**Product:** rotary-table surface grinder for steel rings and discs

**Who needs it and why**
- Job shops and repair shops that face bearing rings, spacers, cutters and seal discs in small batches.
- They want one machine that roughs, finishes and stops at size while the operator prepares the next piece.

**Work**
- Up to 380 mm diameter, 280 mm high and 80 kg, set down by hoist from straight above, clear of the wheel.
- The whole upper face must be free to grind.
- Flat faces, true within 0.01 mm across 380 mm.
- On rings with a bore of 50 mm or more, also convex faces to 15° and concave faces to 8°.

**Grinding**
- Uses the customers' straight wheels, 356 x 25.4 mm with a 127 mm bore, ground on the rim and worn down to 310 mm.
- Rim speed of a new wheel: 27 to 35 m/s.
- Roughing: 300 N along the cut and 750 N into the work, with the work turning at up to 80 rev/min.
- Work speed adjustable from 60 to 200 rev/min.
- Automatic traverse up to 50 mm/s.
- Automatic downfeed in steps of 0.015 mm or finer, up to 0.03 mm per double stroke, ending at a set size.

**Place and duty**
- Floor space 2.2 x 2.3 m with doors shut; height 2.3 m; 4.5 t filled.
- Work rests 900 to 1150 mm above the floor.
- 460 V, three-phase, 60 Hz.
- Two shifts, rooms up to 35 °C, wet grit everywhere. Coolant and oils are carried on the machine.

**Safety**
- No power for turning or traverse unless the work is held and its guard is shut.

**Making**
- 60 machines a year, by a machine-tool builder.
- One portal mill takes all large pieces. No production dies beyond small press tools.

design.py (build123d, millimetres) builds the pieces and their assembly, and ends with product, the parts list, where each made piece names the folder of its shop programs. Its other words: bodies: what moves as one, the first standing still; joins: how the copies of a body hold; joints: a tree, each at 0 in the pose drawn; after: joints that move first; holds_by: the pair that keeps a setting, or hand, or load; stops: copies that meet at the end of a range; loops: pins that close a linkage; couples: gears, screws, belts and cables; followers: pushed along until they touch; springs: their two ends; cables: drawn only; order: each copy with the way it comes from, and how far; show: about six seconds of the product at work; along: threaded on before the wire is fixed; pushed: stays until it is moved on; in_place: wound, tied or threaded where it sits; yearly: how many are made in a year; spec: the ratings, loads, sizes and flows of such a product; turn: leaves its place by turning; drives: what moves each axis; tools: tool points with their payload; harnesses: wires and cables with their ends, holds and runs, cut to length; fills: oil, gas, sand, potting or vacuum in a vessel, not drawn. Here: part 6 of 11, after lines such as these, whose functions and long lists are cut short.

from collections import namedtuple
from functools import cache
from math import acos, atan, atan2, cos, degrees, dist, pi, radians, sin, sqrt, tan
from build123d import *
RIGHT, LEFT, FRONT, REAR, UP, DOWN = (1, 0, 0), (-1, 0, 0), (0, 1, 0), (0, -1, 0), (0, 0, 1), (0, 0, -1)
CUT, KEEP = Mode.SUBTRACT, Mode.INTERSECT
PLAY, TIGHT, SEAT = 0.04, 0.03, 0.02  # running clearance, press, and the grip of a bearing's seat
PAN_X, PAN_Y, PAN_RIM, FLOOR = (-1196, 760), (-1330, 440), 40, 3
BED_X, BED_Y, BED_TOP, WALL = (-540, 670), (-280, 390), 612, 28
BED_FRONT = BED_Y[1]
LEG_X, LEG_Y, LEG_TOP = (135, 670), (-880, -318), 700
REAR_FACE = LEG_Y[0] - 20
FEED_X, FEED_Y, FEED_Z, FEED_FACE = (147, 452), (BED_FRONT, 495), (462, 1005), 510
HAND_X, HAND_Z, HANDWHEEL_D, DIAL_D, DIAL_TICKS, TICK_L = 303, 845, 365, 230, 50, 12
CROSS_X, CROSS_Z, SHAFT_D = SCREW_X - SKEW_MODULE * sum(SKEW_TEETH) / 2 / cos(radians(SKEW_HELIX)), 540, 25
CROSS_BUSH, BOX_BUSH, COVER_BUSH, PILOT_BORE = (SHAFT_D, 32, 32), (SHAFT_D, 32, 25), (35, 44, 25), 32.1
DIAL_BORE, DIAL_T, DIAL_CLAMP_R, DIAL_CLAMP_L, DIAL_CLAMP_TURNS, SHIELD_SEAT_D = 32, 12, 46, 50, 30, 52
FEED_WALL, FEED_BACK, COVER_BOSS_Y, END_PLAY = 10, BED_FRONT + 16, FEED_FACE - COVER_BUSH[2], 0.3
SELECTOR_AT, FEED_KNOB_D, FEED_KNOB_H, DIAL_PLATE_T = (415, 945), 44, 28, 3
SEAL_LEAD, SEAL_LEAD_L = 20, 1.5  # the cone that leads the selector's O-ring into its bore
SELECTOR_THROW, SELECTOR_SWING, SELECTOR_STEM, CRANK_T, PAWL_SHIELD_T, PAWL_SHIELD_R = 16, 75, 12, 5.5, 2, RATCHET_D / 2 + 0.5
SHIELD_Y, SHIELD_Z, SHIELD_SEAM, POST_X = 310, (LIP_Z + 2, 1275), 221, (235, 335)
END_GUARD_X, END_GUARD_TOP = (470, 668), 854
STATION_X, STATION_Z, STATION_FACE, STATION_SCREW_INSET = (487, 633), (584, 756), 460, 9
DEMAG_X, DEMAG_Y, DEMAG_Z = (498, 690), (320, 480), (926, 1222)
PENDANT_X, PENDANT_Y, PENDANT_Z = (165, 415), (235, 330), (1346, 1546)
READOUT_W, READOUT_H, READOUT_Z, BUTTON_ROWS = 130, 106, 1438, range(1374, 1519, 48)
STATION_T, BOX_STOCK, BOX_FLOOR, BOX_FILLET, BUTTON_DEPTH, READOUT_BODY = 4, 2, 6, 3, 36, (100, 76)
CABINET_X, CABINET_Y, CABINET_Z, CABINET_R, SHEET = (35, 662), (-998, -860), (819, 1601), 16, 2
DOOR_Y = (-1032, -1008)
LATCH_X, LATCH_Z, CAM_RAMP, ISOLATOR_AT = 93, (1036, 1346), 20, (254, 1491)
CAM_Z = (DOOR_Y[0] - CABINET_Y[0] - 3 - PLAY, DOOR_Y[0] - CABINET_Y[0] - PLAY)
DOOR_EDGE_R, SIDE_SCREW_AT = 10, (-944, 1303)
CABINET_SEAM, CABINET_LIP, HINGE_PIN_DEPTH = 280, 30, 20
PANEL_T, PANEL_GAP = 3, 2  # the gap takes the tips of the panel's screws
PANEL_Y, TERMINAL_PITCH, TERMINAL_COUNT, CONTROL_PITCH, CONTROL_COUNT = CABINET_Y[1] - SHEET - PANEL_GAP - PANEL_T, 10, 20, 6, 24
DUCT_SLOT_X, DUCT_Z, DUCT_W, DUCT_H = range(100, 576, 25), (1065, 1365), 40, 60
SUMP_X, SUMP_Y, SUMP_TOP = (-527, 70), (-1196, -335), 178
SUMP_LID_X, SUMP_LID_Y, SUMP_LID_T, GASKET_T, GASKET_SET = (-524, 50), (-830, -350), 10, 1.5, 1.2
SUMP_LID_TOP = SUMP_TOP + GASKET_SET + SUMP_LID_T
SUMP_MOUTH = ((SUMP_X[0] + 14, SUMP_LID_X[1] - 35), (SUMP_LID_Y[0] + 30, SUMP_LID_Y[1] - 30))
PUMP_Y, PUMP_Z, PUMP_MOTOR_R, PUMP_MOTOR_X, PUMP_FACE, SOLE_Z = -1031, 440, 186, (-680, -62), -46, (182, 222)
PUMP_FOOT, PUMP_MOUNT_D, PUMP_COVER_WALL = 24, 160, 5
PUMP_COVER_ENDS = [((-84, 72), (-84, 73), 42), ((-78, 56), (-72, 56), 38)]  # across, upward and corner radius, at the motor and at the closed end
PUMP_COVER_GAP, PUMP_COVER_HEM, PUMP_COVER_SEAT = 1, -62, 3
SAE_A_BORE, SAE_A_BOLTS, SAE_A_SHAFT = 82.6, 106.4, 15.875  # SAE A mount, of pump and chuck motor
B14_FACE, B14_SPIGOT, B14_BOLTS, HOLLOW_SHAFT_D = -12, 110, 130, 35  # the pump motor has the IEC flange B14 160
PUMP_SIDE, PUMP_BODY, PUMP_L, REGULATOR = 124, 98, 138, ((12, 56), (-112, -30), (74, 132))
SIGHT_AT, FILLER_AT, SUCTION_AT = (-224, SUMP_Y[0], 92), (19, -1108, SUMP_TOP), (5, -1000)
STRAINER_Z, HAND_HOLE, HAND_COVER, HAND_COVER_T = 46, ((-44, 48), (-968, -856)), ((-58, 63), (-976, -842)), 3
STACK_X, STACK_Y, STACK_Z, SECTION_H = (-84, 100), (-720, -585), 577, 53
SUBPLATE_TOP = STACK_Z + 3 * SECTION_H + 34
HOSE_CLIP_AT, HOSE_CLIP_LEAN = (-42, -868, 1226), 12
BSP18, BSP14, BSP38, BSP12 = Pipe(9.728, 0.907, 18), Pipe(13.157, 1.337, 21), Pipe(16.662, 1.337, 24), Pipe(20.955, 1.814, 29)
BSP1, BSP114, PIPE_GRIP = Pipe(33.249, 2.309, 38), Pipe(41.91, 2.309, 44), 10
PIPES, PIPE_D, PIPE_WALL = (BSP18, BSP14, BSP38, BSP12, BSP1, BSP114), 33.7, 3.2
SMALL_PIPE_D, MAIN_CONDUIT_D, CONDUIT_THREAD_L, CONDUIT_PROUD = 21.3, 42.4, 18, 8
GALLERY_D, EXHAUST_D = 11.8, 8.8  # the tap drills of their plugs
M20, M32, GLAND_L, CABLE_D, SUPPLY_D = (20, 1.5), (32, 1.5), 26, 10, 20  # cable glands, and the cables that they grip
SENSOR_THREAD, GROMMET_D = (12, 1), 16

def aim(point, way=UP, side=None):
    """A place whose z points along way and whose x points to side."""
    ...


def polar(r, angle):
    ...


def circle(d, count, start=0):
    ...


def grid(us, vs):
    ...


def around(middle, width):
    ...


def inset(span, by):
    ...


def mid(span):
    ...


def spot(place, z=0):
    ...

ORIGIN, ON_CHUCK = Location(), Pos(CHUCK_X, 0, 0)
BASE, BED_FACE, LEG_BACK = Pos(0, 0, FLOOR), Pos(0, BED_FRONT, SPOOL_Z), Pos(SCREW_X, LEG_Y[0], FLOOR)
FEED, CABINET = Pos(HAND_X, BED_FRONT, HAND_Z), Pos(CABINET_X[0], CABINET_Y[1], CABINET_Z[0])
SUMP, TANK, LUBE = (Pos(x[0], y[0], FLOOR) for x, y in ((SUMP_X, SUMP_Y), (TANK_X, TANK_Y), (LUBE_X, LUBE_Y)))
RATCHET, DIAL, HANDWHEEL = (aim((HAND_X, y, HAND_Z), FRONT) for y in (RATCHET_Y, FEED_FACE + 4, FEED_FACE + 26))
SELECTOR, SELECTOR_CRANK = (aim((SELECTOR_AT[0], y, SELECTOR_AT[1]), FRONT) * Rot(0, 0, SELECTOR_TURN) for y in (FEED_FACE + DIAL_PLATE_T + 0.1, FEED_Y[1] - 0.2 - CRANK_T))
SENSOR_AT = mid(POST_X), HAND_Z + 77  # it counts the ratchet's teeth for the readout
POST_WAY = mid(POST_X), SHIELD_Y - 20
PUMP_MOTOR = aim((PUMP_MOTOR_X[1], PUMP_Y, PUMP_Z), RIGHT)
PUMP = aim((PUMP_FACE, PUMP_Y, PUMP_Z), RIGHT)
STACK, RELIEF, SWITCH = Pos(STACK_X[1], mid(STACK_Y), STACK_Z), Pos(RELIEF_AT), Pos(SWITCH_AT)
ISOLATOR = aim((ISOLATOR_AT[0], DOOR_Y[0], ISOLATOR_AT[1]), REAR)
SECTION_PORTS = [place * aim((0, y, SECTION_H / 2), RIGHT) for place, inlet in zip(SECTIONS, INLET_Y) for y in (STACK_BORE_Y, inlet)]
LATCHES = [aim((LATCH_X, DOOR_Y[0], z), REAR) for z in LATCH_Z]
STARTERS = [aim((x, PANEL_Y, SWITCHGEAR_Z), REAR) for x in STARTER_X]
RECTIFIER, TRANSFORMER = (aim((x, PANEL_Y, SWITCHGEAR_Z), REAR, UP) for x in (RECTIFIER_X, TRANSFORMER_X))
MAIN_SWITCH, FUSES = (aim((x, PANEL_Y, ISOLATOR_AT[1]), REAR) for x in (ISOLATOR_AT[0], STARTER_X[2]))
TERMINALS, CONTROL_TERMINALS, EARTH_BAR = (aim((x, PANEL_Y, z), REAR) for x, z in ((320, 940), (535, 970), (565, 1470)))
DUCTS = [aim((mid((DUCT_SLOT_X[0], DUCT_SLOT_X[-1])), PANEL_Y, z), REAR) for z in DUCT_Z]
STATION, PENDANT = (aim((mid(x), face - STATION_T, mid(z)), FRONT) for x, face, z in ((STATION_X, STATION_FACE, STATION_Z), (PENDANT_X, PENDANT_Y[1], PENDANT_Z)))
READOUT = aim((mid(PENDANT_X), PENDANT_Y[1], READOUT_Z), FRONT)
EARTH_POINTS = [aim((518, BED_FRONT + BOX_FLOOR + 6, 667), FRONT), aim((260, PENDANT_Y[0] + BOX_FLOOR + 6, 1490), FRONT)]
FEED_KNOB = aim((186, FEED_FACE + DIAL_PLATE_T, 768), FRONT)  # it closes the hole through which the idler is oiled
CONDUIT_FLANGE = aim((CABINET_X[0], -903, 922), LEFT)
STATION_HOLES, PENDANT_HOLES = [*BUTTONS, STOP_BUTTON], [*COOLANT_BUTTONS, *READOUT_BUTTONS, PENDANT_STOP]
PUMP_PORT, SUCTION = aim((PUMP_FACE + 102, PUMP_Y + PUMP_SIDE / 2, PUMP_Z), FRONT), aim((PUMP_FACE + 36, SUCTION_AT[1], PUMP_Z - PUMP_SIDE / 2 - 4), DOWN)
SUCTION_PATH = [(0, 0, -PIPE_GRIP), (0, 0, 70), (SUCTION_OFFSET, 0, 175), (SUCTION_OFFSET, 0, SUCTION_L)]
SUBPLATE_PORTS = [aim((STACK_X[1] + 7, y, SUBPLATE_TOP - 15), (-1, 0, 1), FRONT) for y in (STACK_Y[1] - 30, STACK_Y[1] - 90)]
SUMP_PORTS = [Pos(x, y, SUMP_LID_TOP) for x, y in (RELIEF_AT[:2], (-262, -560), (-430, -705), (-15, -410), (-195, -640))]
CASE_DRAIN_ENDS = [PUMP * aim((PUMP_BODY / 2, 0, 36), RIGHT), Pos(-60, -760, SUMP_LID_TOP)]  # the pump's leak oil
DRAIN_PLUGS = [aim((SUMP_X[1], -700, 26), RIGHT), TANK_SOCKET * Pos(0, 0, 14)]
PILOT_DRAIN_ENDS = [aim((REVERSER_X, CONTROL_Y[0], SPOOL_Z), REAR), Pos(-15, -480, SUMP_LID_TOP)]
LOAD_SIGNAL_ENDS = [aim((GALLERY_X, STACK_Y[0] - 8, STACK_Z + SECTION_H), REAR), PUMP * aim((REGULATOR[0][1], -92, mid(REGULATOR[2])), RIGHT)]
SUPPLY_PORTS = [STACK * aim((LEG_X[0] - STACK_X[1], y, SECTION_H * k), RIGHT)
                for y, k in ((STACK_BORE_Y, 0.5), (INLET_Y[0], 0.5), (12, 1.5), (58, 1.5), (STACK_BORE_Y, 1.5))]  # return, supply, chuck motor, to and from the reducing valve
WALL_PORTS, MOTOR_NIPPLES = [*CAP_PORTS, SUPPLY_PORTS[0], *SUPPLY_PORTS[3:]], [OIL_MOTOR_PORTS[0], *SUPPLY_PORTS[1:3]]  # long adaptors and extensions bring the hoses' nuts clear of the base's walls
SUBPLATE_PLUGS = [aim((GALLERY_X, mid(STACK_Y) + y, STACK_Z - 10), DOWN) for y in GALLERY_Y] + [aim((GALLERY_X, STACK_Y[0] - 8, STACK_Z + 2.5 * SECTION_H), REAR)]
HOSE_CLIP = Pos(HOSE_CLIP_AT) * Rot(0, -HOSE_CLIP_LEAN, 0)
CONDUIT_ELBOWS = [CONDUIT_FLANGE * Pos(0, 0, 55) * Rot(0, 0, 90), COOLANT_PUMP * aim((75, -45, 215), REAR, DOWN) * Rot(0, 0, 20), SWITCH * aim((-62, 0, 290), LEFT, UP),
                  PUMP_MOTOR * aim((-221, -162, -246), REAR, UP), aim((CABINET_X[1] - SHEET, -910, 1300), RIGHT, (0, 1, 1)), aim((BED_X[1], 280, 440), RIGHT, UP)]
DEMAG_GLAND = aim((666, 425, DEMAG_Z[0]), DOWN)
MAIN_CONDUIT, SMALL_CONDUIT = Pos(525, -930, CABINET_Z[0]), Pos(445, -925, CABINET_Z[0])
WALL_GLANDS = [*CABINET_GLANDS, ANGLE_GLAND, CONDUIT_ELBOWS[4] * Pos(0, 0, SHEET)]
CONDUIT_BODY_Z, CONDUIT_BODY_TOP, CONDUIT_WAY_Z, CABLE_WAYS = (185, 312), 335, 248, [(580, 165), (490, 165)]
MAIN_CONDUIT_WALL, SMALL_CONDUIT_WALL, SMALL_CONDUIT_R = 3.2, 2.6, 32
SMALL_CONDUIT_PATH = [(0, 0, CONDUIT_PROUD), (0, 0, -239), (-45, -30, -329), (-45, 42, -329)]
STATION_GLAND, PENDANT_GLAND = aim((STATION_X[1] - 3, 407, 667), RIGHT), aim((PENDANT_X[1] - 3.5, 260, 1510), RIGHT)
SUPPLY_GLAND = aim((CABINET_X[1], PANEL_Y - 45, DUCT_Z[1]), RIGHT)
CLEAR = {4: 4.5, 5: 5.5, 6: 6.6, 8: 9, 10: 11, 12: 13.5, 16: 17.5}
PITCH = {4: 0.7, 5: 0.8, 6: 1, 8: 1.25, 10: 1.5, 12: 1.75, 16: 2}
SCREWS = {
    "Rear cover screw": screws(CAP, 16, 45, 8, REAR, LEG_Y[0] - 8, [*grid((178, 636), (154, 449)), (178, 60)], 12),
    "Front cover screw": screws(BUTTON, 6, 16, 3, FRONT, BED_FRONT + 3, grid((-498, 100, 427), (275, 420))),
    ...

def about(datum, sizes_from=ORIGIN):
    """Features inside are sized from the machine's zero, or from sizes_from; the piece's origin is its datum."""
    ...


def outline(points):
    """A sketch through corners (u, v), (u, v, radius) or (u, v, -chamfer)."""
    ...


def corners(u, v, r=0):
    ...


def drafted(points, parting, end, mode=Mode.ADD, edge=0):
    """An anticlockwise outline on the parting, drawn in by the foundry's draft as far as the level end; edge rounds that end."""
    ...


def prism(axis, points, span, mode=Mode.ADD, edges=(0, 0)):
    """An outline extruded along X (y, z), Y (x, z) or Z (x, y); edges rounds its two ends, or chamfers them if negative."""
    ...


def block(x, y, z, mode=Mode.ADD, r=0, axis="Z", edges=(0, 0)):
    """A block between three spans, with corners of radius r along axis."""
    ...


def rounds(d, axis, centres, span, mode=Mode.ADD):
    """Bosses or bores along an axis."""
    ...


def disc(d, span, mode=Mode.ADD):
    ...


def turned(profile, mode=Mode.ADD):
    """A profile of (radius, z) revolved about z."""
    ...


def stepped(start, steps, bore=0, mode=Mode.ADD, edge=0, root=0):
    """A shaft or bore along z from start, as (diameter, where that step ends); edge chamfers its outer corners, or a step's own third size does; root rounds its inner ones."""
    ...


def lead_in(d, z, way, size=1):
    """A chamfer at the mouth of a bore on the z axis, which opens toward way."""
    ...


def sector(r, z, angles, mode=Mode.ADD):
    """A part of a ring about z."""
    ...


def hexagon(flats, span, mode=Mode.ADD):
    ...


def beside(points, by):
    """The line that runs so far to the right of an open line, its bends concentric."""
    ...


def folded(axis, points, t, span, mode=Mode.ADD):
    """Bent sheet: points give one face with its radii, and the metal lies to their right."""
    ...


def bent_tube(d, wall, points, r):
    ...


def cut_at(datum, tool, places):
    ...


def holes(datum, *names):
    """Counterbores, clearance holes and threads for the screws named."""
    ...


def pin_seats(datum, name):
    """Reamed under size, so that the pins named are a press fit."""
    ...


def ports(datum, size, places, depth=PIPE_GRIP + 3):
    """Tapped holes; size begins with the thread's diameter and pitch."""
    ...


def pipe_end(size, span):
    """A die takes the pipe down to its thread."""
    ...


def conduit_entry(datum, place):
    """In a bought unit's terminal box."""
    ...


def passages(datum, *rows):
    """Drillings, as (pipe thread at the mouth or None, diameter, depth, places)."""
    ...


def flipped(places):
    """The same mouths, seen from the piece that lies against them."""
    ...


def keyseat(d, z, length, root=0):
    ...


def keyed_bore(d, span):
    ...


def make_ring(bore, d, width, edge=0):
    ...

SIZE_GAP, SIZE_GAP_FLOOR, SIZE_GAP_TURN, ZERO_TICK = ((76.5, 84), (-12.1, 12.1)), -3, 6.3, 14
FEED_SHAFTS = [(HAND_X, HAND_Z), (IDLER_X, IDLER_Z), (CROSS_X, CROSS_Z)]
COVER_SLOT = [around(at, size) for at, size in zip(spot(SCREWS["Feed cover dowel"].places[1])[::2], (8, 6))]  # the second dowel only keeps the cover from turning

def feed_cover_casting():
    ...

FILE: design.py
def make_feed_cover():
    with BuildPart() as piece:
        add(feed_cover_casting())
        with about(FEED):
            rounds(COVER_BUSH[1], "Y", FEED_SHAFTS[:1], (COVER_BOSS_Y, FEED_FACE), CUT)
            rounds(27, "Y", FEED_SHAFTS[2:], (FEED_Y[1], FEED_FACE), CUT)  # the cross shaft is drawn through here
            rounds(14, "Y", [(186, 542), (244, 518)], (FEED_FACE - 8, FEED_FACE + 8), CUT)
            for d, place in ((10, FEED_KNOB), (SELECTOR_STEM, SELECTOR)):
                rounds(d, "Y", [spot(place)[::2]], (FEED_Y[1], FEED_FACE), CUT)
            block(COVER_SLOT[0], (FEED_Y[1], FEED_FACE), COVER_SLOT[1], CUT, 2.5, "Y")
        with about(FEED, aim((HAND_X, COVER_BOSS_Y, HAND_Z), FRONT)):
            stepped(0, [(SHIELD_SEAT_D + 20, 2)], SHIELD_SEAT_D, CUT)  # the pawl shield's seat
        with about(FEED, aim((SELECTOR_AT[0], FEED_FACE, SELECTOR_AT[1]), FRONT)):
            turned([(0, 0), (SELECTOR_STEM / 2 + SEAL_LEAD_L * tan(radians(SEAL_LEAD)), 0), (SELECTOR_STEM / 2, -SEAL_LEAD_L), (0, -SEAL_LEAD_L)], CUT)
        holes(FEED, "Feed cover screw", "Feed cover dowel", "Dial plate screw", "Shaft cap screw")
        pin_seats(FEED, "Lifter pin")
    return piece.part


def make_dial_plate():
    span = (FEED_FACE, FEED_FACE + DIAL_PLATE_T)
    with BuildPart() as piece:
        with about(FEED):
            block(inset(FEED_X, 14), span, (706, 988), r=16, axis="Y")
            rounds(COVER_BUSH[1] + 2, "Y", [(HAND_X, HAND_Z)], span, CUT)
            rounds(CLEAR[12], "Y", [SELECTOR_AT, spot(FEED_KNOB)[::2]], span, CUT)
            block(around(HAND_X, 0.3), (span[1] - 0.3, span[1]), (HAND_Z + DIAL_D / 2, HAND_Z + DIAL_D / 2 + TICK_L), CUT)
        holes(FEED, "Dial plate screw")
    return piece.part


def make_shaft_cap():
    with BuildPart() as piece:
        with about(FEED, aim((CROSS_X, FEED_FACE, CROSS_Z), FRONT)):
            block((-39, 39), (-43, 43), (0, 4), r=6)
            disc(44, (4, 12))
            disc(SHAFT_D + 1, (0, 12), CUT)
        holes(FEED, "Shaft cap screw")
    return piece.part


def make_dial():
    """One tick is 0.0254 of feed. With the work at size it is turned to its long tick, and the handwheel's knob clamps it and the ratchet against the pinion."""
    with BuildPart() as piece:
        stepped(0, [(DIAL_D, DIAL_T), (80, 21.5)], DIAL_BORE, edge=0.5)
        stepped(9, [(170, DIAL_T)], 130, CUT)
        with PolarLocations(DIAL_D / 2, DIAL_TICKS, -90):
            block((-TICK_L, 1), (-0.5, 0.5), (DIAL_T - 0.4, DIAL_T), CUT, 0.49)
        with PolarLocations(DIAL_D / 2, 1, 360 * ZERO_TICK / DIAL_TICKS - 90):
            block((-2 * TICK_L, 1), (-0.5, 0.5), (DIAL_T - 0.4, DIAL_T), CUT, 0.49)
        holes(DIAL, "Dial screw")
    return piece.part


RIM_R, RIM_Z, SPOKE_TURN = HANDWHEEL_D / 2 - 12, 56, -10
CRANK_AT = polar(135, SPOKE_TURN - 120)
SPOKE = [(55, 21), (100, 22, 60), (150, RIM_Z - 5, 30), (RIM_R, RIM_Z - 5), (RIM_R, RIM_Z + 5), (147, RIM_Z + 5, 40), (97, 32, 50), (55, 31)]


def handwheel_casting(stock=0):
    with BuildPart() as piece:
        turned([(0, -stock), (25 - stock / 18, -stock), (26, 18, 3), (65, 18), (66, 34, 5), (0, 34)])
        with PolarLocations(0, 3, SPOKE_TURN):
            prism("Y", SPOKE, (-16, 16))
        rounds(27, "Z", [CRANK_AT], (40, 64))
        fillet(piece.edges(Select.NEW), 2)
        with Locations((0, 0, RIM_Z)):
            Torus(RIM_R, 12, rotation=(0, 0, 50))
    return piece.part


def make_handwheel():
    with BuildPart() as piece:
        add(handwheel_casting())
        ports(ORIGIN, (8, PITCH[8]), [Pos(*CRANK_AT, 64)], 14)
        rounds(10, "Z", [(0, DIAL_CLAMP_R)], (18, 34), CUT)
        disc(SHAFT_D, (0, 34), CUT)
        cut_at(HANDWHEEL, Solid.make_cylinder(SCREWS["Handwheel pin"].d / 2, 60, Plane.XY.offset(-7)), SCREWS["Handwheel pin"].places)
    return piece.part


def make_oil_cup():
    with BuildPart() as piece:
        stepped(-10, [(8, 0), (32, 30), (38, 35)])
        stepped(-10, [(4, -2), (2, 3), (28, 31), (1.5, 35)], mode=CUT)
    return piece.part


# ---------------------------------------------------------------- Operator's guards and stations

def make_end_guard():
    """The table runs in under it."""
    with BuildPart() as piece:
        with about(FEED):
            folded("X", [(BED_FRONT - 5, BED_TOP + 1), (BED_FRONT - 5, END_GUARD_TOP - 5, 8), (-235, END_GUARD_TOP - 5)], 5, (END_GUARD_X[0], BED_X[1]))
        holes(FEED, "Station screw")
    return piece.part


def make_end_plate():
    with BuildPart() as piece:
        with about(FEED):
            block((BED_X[1], BED_X[1] + 3), (-235, BED_FRONT), (565, END_GUARD_TOP), r=12, axis="X")
        holes(FEED, "End guard screw", "Tie mount screw")
    return piece.part


def make_demagnetiser_foot():
    with BuildPart() as piece:
        with about(FEED):
            folded("X", [(370, DEMAG_Z[0] - 5), (325, DEMAG_Z[0] - 5, 5), (325, END_GUARD_TOP + 5, 5), (370, END_GUARD_TOP + 5)], 5, (520, 640))
        holes(FEED, "Demagnetiser screw")
    return piece.part


def make_demagnetiser():
    face = DEMAG_Y[1]
    with BuildPart() as piece:
        with about(FEED):
            block(inset(DEMAG_X, 3), (DEMAG_Y[0], face - 14), (DEMAG_Z[0], DEMAG_Z[1] - 3), r=4, axis="Y")
            block(DEMAG_X, (face - 14, face), (DEMAG_Z[0] - 3, DEMAG_Z[1]), r=6, axis="Y", edges=(0, 3))
            for z in ((1015, 1173), (936, 1006)):
                block((524, 634), (face, face + 6), z, r=3, axis="Y")
            block((542, 618), (face - 2, face + 6), (1110, 1136), CUT)
            with Locations(*[(x, face + 6, z) for x, z in grid((560, 580, 600), (1064, 1085))]):
                block((-8, 8), (0, 3), (-8, 8))
            rounds(22, "Y", [(660, 1120)], (face, face + 10))
        conduit_entry(FEED, DEMAG_GLAND)
        holes(FEED, "Demagnetiser screw")
    return piece.part


def make_fixed_shield():
    (z0, z1), x0, step = SHIELD_Z, SHIELD_SEAM - 24, END_GUARD_X[0] - 3
    with BuildPart() as piece:
        with about(FEED):
            prism("Y", [(x0, z0), (step, z0), (step, END_GUARD_TOP + 3), (517, END_GUARD_TOP + 3), (517, z1, 5), (x0, z1)], (SHIELD_Y, SHIELD_Y + SHEET))
            rounds(GROMMET_D + 8, "Y", [SENSOR_AT], (SHIELD_Y, SHIELD_Y + SHEET), CUT)
        holes(FEED, "Post screw", "Shield screw")
    return piece.part


def make_outer_shield():
    with BuildPart() as piece:
        with about(FEED):
            block((-108, SHIELD_SEAM), (SHIELD_Y + SHEET, SHIELD_Y + 2 * SHEET), SHIELD_Z, r=5, axis="Y")
        holes(FEED, "Shield screw")
    return piece.part


def make_pendant_post():
    y, z = (SHIELD_Y - 40, SHIELD_Y), (800, PENDANT_Z[0] - 6)
    with BuildPart() as piece:
        with about(FEED):
            block(POST_X, y, z, r=6)
            block(inset(POST_X, 3), inset(y, 3), z, CUT, 3)
            rounds(GROMMET_D, "Y", [SENSOR_AT], (mid(y), SHIELD_Y), CUT)
        holes(FEED, "Post screw")
    return piece.part


def make_post_plate():
    with BuildPart() as piece:
        with about(FEED):
            block(inset(POST_X, -26), (SHIELD_Y - 48, SHIELD_Y + 8), (PENDANT_Z[0] - 6, PENDANT_Z[0]), r=6)
            rounds(GROMMET_D, "Z", [POST_WAY], (PENDANT_Z[0] - 6, PENDANT_Z[0]), CUT)
        holes(FEED, "Pendant screw")
    return piece.part


STATION_SPANS, PENDANT_SPANS = ([around(0, span[1] - span[0]) for span in spans] for spans in ((STATION_X, STATION_Z), (PENDANT_X, PENDANT_Z)))
STATION_DEPTH, PENDANT_DEPTH = STATION_FACE - STATION_T - BED_FRONT, PENDANT_Y[1] - STATION_T - PENDANT_Y[0]
STATION_ROOM, PENDANT_ROOM = corners(inset(STATION_SPANS[0], 16), inset(STATION_SPANS[1], 8), 12), corners(inset(PENDANT_SPANS[0], 8), inset(PENDANT_SPANS[1], 8), -11)


def box_casting(datum, spans, room, depth, back_stock, earth):
    """A cored box with a boss for its earth screw; the parting lies in the stock on its rim."""
    with BuildPart() as piece:
        drafted(corners(*spans, 8), BOX_STOCK, -depth - back_stock)
        prism("Z", room, (BOX_FLOOR - depth, BOX_STOCK), CUT, (BOX_FILLET, 0))
        with about(datum, earth):
            turned([(0, -7), (11.5, -7), (11.5, -6), (8, -6, BOX_FILLET), (8, 0), (0, 0)])
    return piece.part


def button_box_casting():
    return box_casting(STATION, STATION_SPANS, STATION_ROOM, STATION_DEPTH, BOX_STOCK, EARTH_POINTS[0])


def pendant_box_casting():
    across, (top, foot) = PENDANT_SPANS
    return box_casting(PENDANT, (across, (top, foot + 2 * BOX_STOCK)), PENDANT_ROOM, PENDANT_DEPTH, 0, EARTH_POINTS[1])


def make_pendant_box():
    with BuildPart() as piece:
        add(pendant_box_casting())
        block(*PENDANT_SPANS, (-PENDANT_DEPTH, 0), KEEP)
        with about(PENDANT, PENDANT_GLAND):
            stepped(-6, [(M20[0] + 0.5, 0), (30, 4)], mode=CUT)
        with about(PENDANT):
            rounds(GROMMET_D, "Z", [POST_WAY], (PENDANT_Z[0], PENDANT_Z[0] + 9), CUT)
        holes(PENDANT, "Pendant screw", "Pendant plate screw", "Earth screw")
    return piece.part


def station_plate(datum, spans, buttons):
    block(*spans, (0, STATION_T), r=8)
    rounds(30.5, "Z", [spot(datum.inverse() * place)[:2] for place in buttons], (0, STATION_T), CUT)  # one hole for each button


def make_pendant_plate():
    with BuildPart() as piece:
        station_plate(PENDANT, PENDANT_SPANS, PENDANT_HOLES)
        with about(PENDANT, READOUT):
            block(*[around(0, size + 1) for size in READOUT_BODY], (-STATION_T, 0), CUT, 2)
        holes(PENDANT, "Pendant plate screw", "Readout screw", "Plate earth screw")
    return piece.part


def make_readout():
    with BuildPart() as piece:
        block(*[around(0, size) for size in READOUT_BODY], (-BUTTON_DEPTH, 0), r=3)
        block(around(0, READOUT_W), around(0, READOUT_H), (0, 13), r=6)
        block((-50, 50), (-38, 20), (9, 13), CUT, 3)
        rounds(12, "Z", grid(range(-33, 34, 22), (37,)), (13, 16))
        holes(READOUT, "Readout screw", "Plate earth screw")
    return piece.part


def make_button_box():
    with BuildPart() as piece:
        add(button_box_casting())
        block(*STATION_SPANS, (-STATION_DEPTH, 0), KEEP)
        with about(STATION, STATION_GLAND):
            stepped(-15, [(M20[0], 0), (30, 4)], mode=CUT)
        rounds(7, "Z", grid(*[inset(span, STATION_SCREW_INSET) for span in STATION_SPANS]), (-STATION_DEPTH, 0), CUT)
        holes(STATION, "Earth screw")
    return piece.part


def make_button_plate():
    with BuildPart() as piece:
        station_plate(STATION, STATION_SPANS, STATION_HOLES)
        holes(STATION, "Station screw")
    return piece.part


def make_button(cap_d):
    with BuildPart() as piece:
        turned([(0, -BUTTON_DEPTH), (15, -BUTTON_DEPTH), (15, 0), (18.5, 0), (18.5, 8, 2), (10, 8), (10, 12), (cap_d / 2, 12), (cap_d / 2, 12 + cap_d / 3, cap_d / 5), (0, 12 + cap_d / 3)])
    return piece.part


# ---------------------------------------------------------------- Cabinet

def cabinet_outline(by, span, mode=Mode.ADD, edge=0):
    block(inset(CABINET_X, by), span, inset(CABINET_Z, by), mode, max(CABINET_R - by, 4), "Y", (edge, 0))


def cabinet_half(side):
    """The two halves of the wall meet in welded seams, above and below."""
    with BuildPart() as piece:
        with about(CABINET):
            cabinet_outline(0, CABINET_Y)
            cabinet_outline(SHEET, CABINET_Y, CUT)
            block(sorted((CABINET_SEAM, CABINET_X[side])), CABINET_Y, CABINET_Z, KEEP)
        for d, places in ((22, [*WALL_GLANDS, CONDUIT_FLANGE, SMALL_CONDUIT]), (43, [MAIN_CONDUIT]), (M32[0] + 0.5, [SUPPLY_GLAND])):
            with Locations(*[CABINET.inverse() * place for place in places]):
                disc(d, (-4, 4), CUT)
        holes(CABINET, "Conduit flange screw", "Side screw")
    return piece.part


def make_cabinet_wall():
    return cabinet_half(1)


def make_latch_wall():
    return cabinet_half(0)


def make_cabinet_back():
    with BuildPart() as piece:
        with about(CABINET):
            cabinet_outline(SHEET, (CABINET_Y[1] - SHEET, CABINET_Y[1]))
        holes(CABINET, "Cabinet screw")
    return piece.part


def make_cabinet_frame():
    span = (CABINET_Y[0] - SHEET, CABINET_Y[0])
    with BuildPart() as piece, about(CABINET):
        cabinet_outline(0, span)
        cabinet_outline(CABINET_LIP, span, CUT)
    return piece.part


def make_door_gasket():
    """Closed-cell sponge; the door's rim squeezes it by a third."""
    span = (DOOR_Y[1] - 4, CABINET_Y[0] - SHEET)
    with BuildPart() as piece, about(CABINET):
        cabinet_outline(0.5, span)
        cabinet_outline(14, span, CUT)
    return piece.part


def make_cabinet_door():
    """Folded on four sides; its round corners are welded in and ground flush."""
    (x0, x1), (z0, z1), face, rim, r = inset(CABINET_X, SHEET), inset(CABINET_Z, SHEET), DOOR_Y[0] + SHEET, DOOR_Y[1], DOOR_EDGE_R - SHEET
    with BuildPart() as piece:
        with about(CABINET):
            folded("Z", [(x0, rim), (x0, face, r), (x1, face, r), (x1, rim)], SHEET, inset(CABINET_Z, CABINET_R))
            folded("X", [(rim, z1), (face, z1, r), (face, z0, r), (rim, z0)], SHEET, inset(CABINET_X, CABINET_R))
            rounds(16.2, "Y", [*grid((LATCH_X,), LATCH_Z), ISOLATOR_AT], DOOR_Y, CUT)
        holes(CABINET, "Isolator screw", "Door screw")
    return piece.part


def corner_cup():
    r, depth = CABINET_R, DOOR_Y[1] - DOOR_Y[0]
    with BuildPart() as piece:
        turned([(0, 0), (r, 0, DOOR_EDGE_R), (r, depth), (r - SHEET, depth), (r - SHEET, SHEET, DOOR_EDGE_R - SHEET), (0, SHEET)])
    return piece.part


def make_door_corner():
    with BuildPart() as piece:
        add(corner_cup(), rotation=(0, 0, 180))
        block((0, 2 * CABINET_R), (0, 2 * CABINET_R), (0, DOOR_Y[1] - DOOR_Y[0]), KEEP)
    return piece.part


def make_fixed_hinge():
    with BuildPart() as piece:
        turned([(0, -48), (7, -48, 5), (7, 0), (3, 0), (3, -HINGE_PIN_DEPTH), (0, -HINGE_PIN_DEPTH)])
        block((-8, -3), (2, 24), (-42, -2))
    return piece.part


def make_door_hinge():
    with BuildPart() as piece:
        turned([(3.03, 25), (7, 25, 3), (7, 0.05), (3.03, 0.05)])
        block((-8, -4.5), (-17, -2), (2, 21))
    return piece.part


def make_latch_body():
    with BuildPart() as piece:
        stepped(-20, [(16, 0), (23, 3)], 9)
    return piece.part


def make_latch_spindle():
    with BuildPart() as piece:
        turned([(0, CAM_Z[1]), (4.47, CAM_Z[1]), (4.47, 3.05), (9, 3.05), (9, 12, 5), (0, 12)])
        block((-3, 3), (-3, 3), CAM_Z)
        block((-1, 1), (-10, 10), (9, 12), CUT)
        holes(LATCHES[0], "Latch screw")
    return piece.part


def make_latch_cam():
    with BuildPart() as piece:
        block((-40, 8), (-8, 8), CAM_Z, r=5)
        for side in (-1, 1):  # ramps that draw the door onto its gasket
            prism("X", [(side * 2, CAM_Z[1]), (side * 8, CAM_Z[1]), (side * 8, CAM_Z[1] - 6 * tan(radians(CAM_RAMP)))], (-40, -16), CUT)
        block((-3, 3), (-3, 3), CAM_Z, CUT)
    return piece.part

def make_isolator_plate():
    with BuildPart() as piece:
        block((-53, 53), (-44, 44), (0, 2), r=6)
        disc(16.2, (0, 2), CUT)
        holes(ISOLATOR, "Isolator screw")
    return piece.part


def make_handle_mount():
    with BuildPart() as piece:
        block((-50, 50), (-42, 42), (-16, -SHEET), r=4)
        disc(12.1, (-16, 0), CUT)
        holes(ISOLATOR, "Isolator screw")
    return piece.part


def make_isolator():
    with BuildPart() as piece:
        block((-75, 75), (-35, 35), (0, 5), r=4)
        block((-40, 40), (-45, 45), (5, 60), r=4)
        block((-34, 34), (-26, 26), (60, 85), r=4)
        disc(12.1, (65, 85), CUT)
        holes(MAIN_SWITCH, "Switchgear screw")
    return piece.part


def make_isolator_shaft():
    """Its square end enters the handle as the door shuts."""
    with BuildPart() as piece:
        disc(12, (65.1, 95))
        block((-3, 3), (-3, 3), (95, PANEL_Y - DOOR_Y[0] - 22))
    return piece.part


def make_isolator_handle():
    with BuildPart() as piece:
        turned([(0, -29.9), (6, -29.9), (6, 2.1), (27, 2.1), (25, 10), (17, 14), (16, 42, 5), (0, 42)])
        with Locations(Rot(0, 0, -14)):
            prism("Z", [(-11, 0), (-13, -82, 8), (13, -82, 8), (11, 0)], (26, 38), edges=(2, 3))
        block((-3.3, 3.3), (-3.3, 3.3), (-30, -18), CUT)
    return piece.part


def make_lock_tab():
    """Takes a padlock under the isolator's handle."""
    with BuildPart() as piece:
        folded("X", [(-88, 24), (-88, 3, 3), (-66, 3)], 3, (-16, 16))
        rounds(8, "Y", [(0, 16)], (-95, -85), CUT)
    return piece.part


def make_cabinet_panel():
    with BuildPart() as piece:
        with about(CABINET):
            block(inset(CABINET_X, 34), (PANEL_Y, PANEL_Y + PANEL_T), inset(CABINET_Z, 34), r=5, axis="Y")
        holes(CABINET, "Cabinet screw", "Starter screw", "Switchgear screw", "Terminal rail screw", "Control rail screw", "Earth bar screw", "Duct screw", "Tie mount screw")
    return piece.part


def make_starter():
    with BuildPart() as piece:
        block((-45, 45), (-92, 92), (0, 5), r=4)
        block((-40, 40), (-15, 70), (5, 100), r=4)
        block((-36, 36), (-70, -15), (5, 80), r=4)
        holes(STARTERS[0], "Starter screw")
    return piece.part


def make_fuse_block():
    with BuildPart() as piece:
        block((-75, 75), (-55, 55), (0, 5), r=4)
        with GridLocations(36, 0, 3, 1):
            block((-15, 15), (-52, 52), (5, 30))
            rounds(21, "Y", [(0, 36)], (-40, 40))
        holes(FUSES, "Switchgear screw")
    return piece.part


def make_transformer():
    with BuildPart() as piece:
        block((-75, 75), (-45, 45), (0, 5), r=4)
        block((-55, 55), (-28, 28), (5, 100))
        block((-36, 36), (-50, 50), (24, 82), r=14)
        holes(TRANSFORMER, "Switchgear screw")
    return piece.part


def make_rectifier():
    with BuildPart() as piece:
        block((-75, 75), (-35, 35), (0, 5), r=4)
        block((-45, 45), (-32, 32), (5, 60), r=4)
        holes(RECTIFIER, "Switchgear screw")
    return piece.part


def make_terminal_rail(pitch, count):
    with BuildPart() as piece:
        block(around(0, pitch * count + 36), (-17.5, 17.5), (0, 5))
        with GridLocations(pitch, 0, count, 1):
            block(around(0, pitch - 0.6), (-22, 22), (5, 45))
        rounds(CLEAR[5], "Z", grid(around(0, pitch * count + 20), (0,)), (0, 5), CUT)
    return piece.part


def make_earth_bar():
    with BuildPart() as piece:
        block((-50, 50), (-6, 6), (0, 13))
        rounds(7, "Z", grid((-25, 0, 25), (0,)), (13, 17))
        holes(EARTH_BAR, "Earth bar screw")
    return piece.part


DUCT_SPAN = around(0, DUCT_SLOT_X.step * len(DUCT_SLOT_X) + 5)


def make_duct():
    """Slotted on both sides."""
    with BuildPart() as piece:
        block(DUCT_SPAN, around(0, DUCT_W), (0, DUCT_H))
        block(DUCT_SPAN, around(0, DUCT_W - 4), (5, DUCT_H - 2), CUT)
        block(DUCT_SPAN, around(0, DUCT_W / 2), (5, DUCT_H), CUT)
        with GridLocations(DUCT_SLOT_X.step, 0, len(DUCT_SLOT_X), 1):
            block(around(0, DUCT_SLOT_X.step - 5), around(0, DUCT_W), (5, DUCT_H), CUT)
        for side in (-1, 1):
            block(DUCT_SPAN, around(side * DUCT_W / 2, 1.6), (DUCT_H - 7, DUCT_H - 4), CUT)
        holes(DUCTS[0], "Duct screw")
    return piece.part


def make_duct_cover():
    """Its barbs snap into the duct's grooves."""
    half = [(DUCT_W / 2 + y, DUCT_H + z) for y, z in ((1.3, 1.2), (1.3, -6.5), (0.1, -6.5), (-0.5, -4.1), (0.1, -4.1), (0.1, 0))]
    with BuildPart() as piece:
        prism("X", half + [(-y, z) for y, z in half[::-1]], DUCT_SPAN)
    return piece.part


def make_conduit_flange():
    with BuildPart() as piece:
        turned([(8, 0), (42, 0), (42, 6, 2), (24, 6, 4), (19, 30), (19, 55, 2), (8, 55)])
        ports(ORIGIN, BSP12, [Pos(0, 0, 55)])
        holes(CONDUIT_FLANGE, "Conduit flange screw")
    return piece.part


HOSE_CLIP_R, HOSE_CLIP_BEND, HOSE_CLIP_T = 12.5, 6, 3
BRACKET_T, BRACKET_H, BRACKET_FLANGE_W = 4, 42, 15
BRACKET_WEB = [(CABINET_X[0] - BRACKET_T, HOSE_CLIP_AT[1] - 85), (CABINET_X[0] - BRACKET_T, HOSE_CLIP_AT[1] - 35, 6),
               (HOSE_CLIP_AT[0] + 36, HOSE_CLIP_AT[1] + HOSE_CLIP_R, 6), (HOSE_CLIP_AT[0] - 36, HOSE_CLIP_AT[1] + HOSE_CLIP_R)]
BRACKET_FLANGES = [Pos(*BRACKET_WEB[0], z) for z in around(HOSE_CLIP_AT[2], BRACKET_H - BRACKET_T)]


def make_hose_bracket():
    """The web of a channel that stands out from the cabinet's side."""
    with BuildPart() as piece:
        with about(CABINET):
            folded("Z", BRACKET_WEB, BRACKET_T, around(HOSE_CLIP_AT[2], BRACKET_H))
        holes(CABINET, "Hose clip screw")
    return piece.part


def make_bracket_flange():
    foot, knee, tip, _ = BRACKET_WEB
    end = tuple(a + 0.75 * (b - a) for a, b in zip(knee[:2], tip))
    with BuildPart() as piece, about(Pos(*foot, 0)):
        prism("Z", [foot, knee, end, *beside([end, knee[:2], foot], BRACKET_FLANGE_W)], around(0, BRACKET_T))
    return piece.part


def make_hose_clip():
    r, bend = HOSE_CLIP_R, HOSE_CLIP_BEND
    with BuildPart() as piece:
        folded("Z", [(-33, r), (-r, r, bend), (-r, -r, r - 0.5), (r, -r, r - 0.5), (r, r, bend), (33, r)], HOSE_CLIP_T, (-15, 15))
        holes(HOSE_CLIP, "Hose clip screw")
    return piece.part


CONDUIT_DROP = CABINET_Z[0] - CONDUIT_BODY_TOP
CONDUIT_THREADS = [(z - CONDUIT_THREAD_L, z) for z in (CONDUIT_PROUD, -CONDUIT_DROP)]


def make_main_conduit():
    with BuildPart() as piece:
        stepped(-CONDUIT_DROP - CONDUIT_THREAD_L, [(MAIN_CONDUIT_D, CONDUIT_PROUD)], MAIN_CONDUIT_D - 2 * MAIN_CONDUIT_WALL)
        for span in CONDUIT_THREADS:
            pipe_end(BSP114, span)
    return piece.part


def make_conduit_bush(d, wall):
    """Pushed into a conduit's end, so that its edge cannot chafe the wires"""
    with BuildPart() as piece:
        stepped(CONDUIT_PROUD - 10, [(d - 2 * wall + TIGHT, CONDUIT_PROUD), (d, CONDUIT_PROUD + 2)], d - 2 * wall - 2, edge=0.3)
    return piece.part


def make_conduit_body():
    (x, y, _), (z0, z1) = spot(MAIN_CONDUIT), CONDUIT_BODY_Z
    with BuildPart() as piece:
        with about(LEG_BACK):
            block(around(x, 66), (REAR_FACE - 58, REAR_FACE), CONDUIT_BODY_Z, r=14, axis="Y", edges=(4, 0))
            rounds(54, "Z", [(x, y)], (z1 - 7, CONDUIT_BODY_TOP))
            block(around(x, 32), (REAR_FACE - 52, REAR_FACE), (z0 + PIPE_GRIP, z1 - 8), CUT, 4, "Y")
            with Locations((x, y, 0)):
                stepped(z0, [(M20[0], z1 - 12), (36, CONDUIT_BODY_TOP - 22), (BSP114.d, CONDUIT_BODY_TOP)], mode=CUT)
        holes(LEG_BACK, "Conduit body screw")
    return piece.part


def make_small_conduit():
    with BuildPart() as piece:
        bent_tube(SMALL_PIPE_D, SMALL_CONDUIT_WALL, SMALL_CONDUIT_PATH, SMALL_CONDUIT_R)
        pipe_end(BSP12, CONDUIT_THREADS[0])
    return piece.part


# ---------------------------------------------------------------- Hydraulic unit

SOLE_PAD_X, DROP_L = ((-522, -440), (-150, -64)), 120


def reservoir_casting():
    """The motor's pedestal holds the oil."""
    with BuildPart() as piece, about(SUMP):
        block(SUMP_X, SUMP_Y, (FLOOR, SUMP_TOP), r=10, edges=(0, 5))
        block(inset(SUMP_X, 10), inset(SUMP_Y, 10), (FLOOR + 10, SUMP_TOP - 14), CUT, 8, edges=(2, 5))
        for x in SOLE_PAD_X:
            block(x, around(PUMP_Y, 316), (SUMP_TOP - 2, SOLE_Z[0]), r=6)
        block(*SUMP_MOUTH, (100, SUMP_TOP), CUT, 25)
        rounds(50, "Z", [FILLER_AT[:2]], (100, SUMP_TOP), CUT)
        block(*HAND_HOLE, (100, SUMP_TOP), CUT, 10)
        # A baffle between returns and suction, and a boss behind the sight glass
        block((-400, SUMP_X[1] - 5), (-848, -838), (FLOOR + 5, 90))
        rounds(118, "Y", [SIGHT_AT[::2]], (SUMP_Y[0] + 5, SUMP_Y[0] + 18))
        rounds(60, "Y", [SIGHT_AT[::2]], (SUMP_Y[0], SUMP_Y[0] + 20), CUT)
    return piece.part


def make_reservoir():
    with BuildPart() as piece:
        add(reservoir_casting())
        with about(SUMP):
            rounds(38, "Z", [SUCTION_AT], (100, SUMP_TOP), CUT)
        cut_at(SUMP, Solid.make_cylinder(BSP12.d / 2, 12), flipped(DRAIN_PLUGS[:1]))
        holes(SUMP, "Reservoir lid screw", "Sole plate screw", "Sight glass screw", "Filler screw", "Strainer cover screw")
    return piece.part


def make_reservoir_gasket():
    with BuildPart() as piece:
        with about(SUMP):
            block(SUMP_LID_X, SUMP_LID_Y, (SUMP_TOP, SUMP_TOP + GASKET_T), r=10)
            block(*SUMP_MOUTH, (SUMP_TOP, SUMP_LID_TOP), CUT, 25)
        holes(SUMP, "Reservoir lid screw")
    return piece.part


def make_drop_pipe():
    """Lets a return out under the oil's level"""
    with BuildPart() as piece:
        stepped(0, [(PIPE_D, DROP_L + PIPE_D)], PIPE_D - 2 * PIPE_WALL)
        split(bisect_by=Plane((0, 0, DROP_L), z_dir=(0, 1, -1)))
    return piece.part


def make_reservoir_lid():
    with BuildPart() as piece:
        with about(SUMP):
            block(SUMP_LID_X, SUMP_LID_Y, (SUMP_LID_TOP - SUMP_LID_T, SUMP_LID_TOP), r=10)
        ports(SUMP, BSP12, SUMP_PORTS)
        ports(SUMP, BSP18, [PILOT_DRAIN_ENDS[1], CASE_DRAIN_ENDS[1]])
        holes(SUMP, "Reservoir lid screw")
    return piece.part


def make_sole_plate():
    with BuildPart() as piece:
        with about(SUMP):
            block((SUMP_X[0], -60), (SUMP_Y[0], 2 * PUMP_Y - SUMP_Y[0]), SOLE_Z, r=8)
            rounds(12, "Z", [spot(place)[:2] for place in SCREWS["Pump motor screw"].places], SOLE_Z, CUT)
            rounds(CLEAR[6], "Z", grid((-420, -170), around(PUMP_Y, 80)), SOLE_Z, CUT)  # tooling holes under the motor
        holes(SUMP, "Sole plate screw", "Eye hole screw")
    return piece.part


def make_sight_glass():
    with BuildPart() as piece:
        turned([(0, 0), (56, 0), (56, 8, 2), (40, 8), (38, 13), (33, 13), (31, 4), (0, 4)])
        # A mask with an upright window
        disc(64, (4, 6))
        block((-17, 17), (-25, 25), (4, 6), CUT, 8)
        holes(aim(SIGHT_AT, REAR), "Sight glass screw")
    return piece.part


def make_filler():
    with BuildPart() as piece:
        prism("Z", [(-36, -56, 6), (0, -86, 10), (36, -56, 6), (36, 56, 6), (0, 86, 10), (-36, 56, 6)], (0, 6))
        block((-35, 35), (-55, 55), (6, 36), r=8)
        block((-40, 40), (-60, 60), (36, 48), r=10, edges=(0, 4))
        block((-27, 27), (-42, 42), (48, 49), r=3)
        disc(50, (0, 34), CUT)
        holes(Pos(FILLER_AT), "Filler screw")
    return piece.part


def make_pump_motor():
    """A smooth enclosed frame; z runs along the shaft from its face, y is up."""
    r, length, foot = PUMP_MOTOR_R, PUMP_MOTOR_X[1] - PUMP_MOTOR_X[0], SOLE_Z[1] - PUMP_Z
    band, box = (-448, -130), around(-274, 128)
    with BuildPart() as piece:
        turned([(0, -length), (r, -length, 62), (r, band[0] - 4), (r - 6, band[0] - 4), (r - 6, band[0]), (r - 1, band[0]), (r - 1, band[1]), (r - 6, band[1]), (r - 6, band[1] + 3), (r - 2, band[1] + 3),
                (r - 2, -24, 92), (80, B14_FACE), (B14_SPIGOT / 2, B14_FACE), (B14_SPIGOT / 2, B14_FACE + 3.5, -0.5), (0, B14_FACE + 3.5)])
        # Wrapper over the upper half, with its screws and two riveted plates
        sector((r - 5, r + 3), band, (-1, 181))
        sector((r, r + 6), around(-286, 64), (116, 152))
        sector((r, r + 6), around(-286, 58), (154, 163))
        for turn, z in (*grid((3, 177), (-419, -360, -154)), *grid((118, 150), around(-286, 50)), *grid((158.5,), around(-286, 44))):
            with Locations(Rot(0, 0, turn) * aim((r, 0, z), RIGHT)):
                turned([(0, 0), (4, 0), (4, 8, 2), (0, 8)])
        for side in (-1, 1):
            block((side * 110, side * 165), (foot, foot + PUMP_FOOT), (-465, -110), r=8, axis="Y")
            prism("Z", [(side * 110, foot + 5), (side * 165, foot + 5), (side * 183, -6), (side * 110, -6)], (-409, -165))
        # Terminal box
        block((-199, -160), (-176, 54), box, r=12, axis="X", edges=(3, 0))
        block((-244, -195), (-156, 34), inset(box, 14), r=26, axis="X", edges=(22, 0))
        rounds(36, "Y", [(-221, -246)], (-162, -125))
        rounds(10, "X", grid((-165, 43), inset(box, 11)), (-204, -195))
        # Grease nipple, eye-bolt hole and air inlet
        with Locations(aim((0, r - 2, -548), FRONT)):
            stepped(0, [(14, 14), (8, 32)])
        rounds(16, "Y", [(0, -286)], (r - 20, r + 5), CUT)
        for d in (110, 160, 210):
            stepped(-length, [(d + 24, 6 - length)], d, CUT)
        # The cowl's sunk screws, and the heads of the end shield's bolts
        with Locations(*[Rot(0, 0, turn) * aim((r, 0, -548), RIGHT) for turn in (200, 340)]):
            stepped(-8, [(20, 2)], mode=CUT)
            stepped(-8, [(10, -4)])
        rounds(18, "Z", circle(328, 4, 79), (-70, -42))
        disc(HOLLOW_SHAFT_D + 0.1, (-60, 0), CUT)
        conduit_entry(PUMP_MOTOR, CONDUIT_ELBOWS[3])
        holes(PUMP_MOTOR, "Pump motor screw", "Pump mount screw")
    return piece.part


def make_pump_motor_shaft():
    """Hollow and keyed, for the pump's shaft"""
    with BuildPart() as piece:
        disc(HOLLOW_SHAFT_D, (-59.9, MOUNT_L - 8))
        keyed_bore(SAE_A_SHAFT, (MOUNT_L - 36, MOUNT_L))
    return piece.part


MOUNT_L = PUMP_FACE - PUMP_MOTOR_X[1]


def make_pump_mount():
    """Both spigots' seats are bored in one holding, so that motor and pump are in line."""
    with BuildPart() as piece:
        stepped(B14_FACE, [(PUMP_MOUNT_D, 0), (150, MOUNT_L)], edge=0.5)
        stepped(B14_FACE, [(B14_SPIGOT + PLAY, B14_FACE + 5), (SAE_A_BORE, MOUNT_L)], mode=CUT)
        lead_in(B14_SPIGOT + PLAY, B14_FACE, -1, 0.5)
        lead_in(SAE_A_BORE, MOUNT_L, 1, 0.5)
        holes(PUMP_MOTOR, "Pump mount screw", "Pump screw")
    return piece.part


def make_vane_pump():
    """Its regulator sets the stroke, so that it gives only the oil that is drawn off, at only the pressure that the chuck needs"""
    with BuildPart() as piece:
        stepped(-6, [(82.55, 0), (132, 12)])
        block(around(0, PUMP_BODY), around(0, PUMP_BODY), (12, PUMP_L), r=32, edges=(0, 8))
        with about(PUMP, PUMP_PORT):
            disc(34, (-24, 0))
        block(*REGULATOR, r=4, axis="Y")
        with about(PUMP, SUCTION):
            disc(44, (-34, 0))
        stepped(-6, [(SAE_A_SHAFT + 0.1, 20), (40.2, 40)], mode=CUT)
        ports(PUMP, BSP1, [SUCTION])
        ports(PUMP, BSP12, [PUMP_PORT])
        ports(PUMP, BSP18, [LOAD_SIGNAL_ENDS[1], CASE_DRAIN_ENDS[0]])
        holes(PUMP, "Pump screw", "Pump cover screw")
    return piece.part


def make_vane_pump_shaft():
    with BuildPart() as piece:
        stepped(-32, [(SAE_A_SHAFT, 20.1), (40, 39.9)])
        keyseat(SAE_A_SHAFT, -20, 18)
    return piece.part


SUCTION_PIPE = PIPE_D, PIPE_WALL, SUCTION_PATH, 85  # diameter, wall, corners, radius


def make_suction_pipe():
    with BuildPart() as piece:
        bent_tube(*SUCTION_PIPE)
        pipe_end(BSP1, (-PIPE_GRIP, 0))
        with Locations(SUCTION_PATH[-1]):
            pipe_end(BSP1, (-PIPE_GRIP, 0))
    return piece.part


def make_strainer():
    """A hood that draws through the mesh in its underside, 70 below the middle of the sight glass. Its union lies under the hand hole; x is up"""
    x, y, z = (-24, 20), (-40, 40), (18, 92)
    with BuildPart() as piece:
        block(x, y, z, r=15, axis="X")
        hexagon(41, (0, 16))
        disc(32, (16, z[0]))
        block(inset(x, 2), inset(y, 2), inset(z, 2), CUT, 13, "X")
        with Locations(*[(0, 0, mid(z) + 20 * k) for k in (-1, 0, 1)]):
            block((x[0], x[0] + 2), inset(y, 6), (-9, 9), CUT, 3, "X")
        stepped(0, [(BSP1.d, PIPE_GRIP + 3), (26, z[0] + 2)], mode=CUT)
    return piece.part


def make_strainer_cover():
    """Shuts the hand hole over the strainer"""
    with BuildPart() as piece:
        with about(SUMP):
            block(*HAND_COVER, (SUMP_TOP, SUMP_TOP + HAND_COVER_T), r=6)
        holes(SUMP, "Strainer cover screw")
    return piece.part


def make_pipe_collar():
    """Rubber, stretched over the suction pipe where it enters the reservoir."""
    return make_ring(PIPE_D - 0.7, 45, 4)


def pump_hood(wall):
    levels = PUMP_COVER_GAP, PUMP_L + PUMP_COVER_WALL - wall
    ends = [outline(corners(inset(x, wall), inset(y, wall), r - wall)).wire().moved(Pos(0, 0, z)) for (x, y, r), z in zip(PUMP_COVER_ENDS, levels)]
    hood = Solid.make_loft(ends, ruled=True)
    return hood.fillet(8 - wall, hood.faces().sort_by(Axis.Z)[-1].edges())


def pump_cover_casting():
    """A flat-topped hood that tapers toward its closed end; it is open below and in front for the pipes."""
    length = PUMP_L + 2 * PUMP_COVER_WALL
    with BuildPart() as piece:
        add(pump_hood(0))
        add(pump_hood(PUMP_COVER_WALL), mode=CUT)
        block((-24, 100), (-100, 24), (-10, PUMP_L - 12), CUT, 8, "X")
        block((-100, 100), (-100, PUMP_COVER_HEM), (0, length), CUT)
        block((0, 100), (-100, -24), (0, length), CUT, 8)
    return piece.part


def make_pump_cover():
    with BuildPart() as piece:
        add(pump_cover_casting())
        holes(PUMP, "Pump cover screw")
    return piece.part


def make_subplate():
    """Its galleries: pump to the start cock, the top section and the relief valve; chuck throttle and top section to the chuck motor and the pump's regulator.
    The middle section's ports go straight through"""
    x0, x1, z0 = STACK_X[1], LEG_X[0], STACK_Z - 10
    with BuildPart() as piece:
        with about(STACK):
            prism("Y", [(x0, z0), (x1, z0), (x1, SUBPLATE_TOP), (x0 + 22, SUBPLATE_TOP), (x0 - 8, SUBPLATE_TOP - 30), (x0 - 8, SUBPLATE_TOP - 33), (x0, SUBPLATE_TOP - 33)], inset(STACK_Y, -8))
        passages(STACK, (BSP14, GALLERY_D, 176, SUBPLATE_PLUGS[:2]), (BSP14, GALLERY_D, 150, SUBPLATE_PLUGS[2:3]), (BSP14, 11, 98, SUBPLATE_PLUGS[3:]),
                 (BSP18, 6, 55, LOAD_SIGNAL_ENDS[:1]))
        passages(STACK, (None, 13, 18, flipped(SECTION_PORTS)), (BSP38, 13, 20, WALL_PORTS[2:]), (BSP12, 13, 22, SUPPLY_PORTS[1:3]))
        ports(STACK, BSP12, SUBPLATE_PORTS)
        holes(STACK, "Subplate screw", "Valve section screw")
    return piece.part
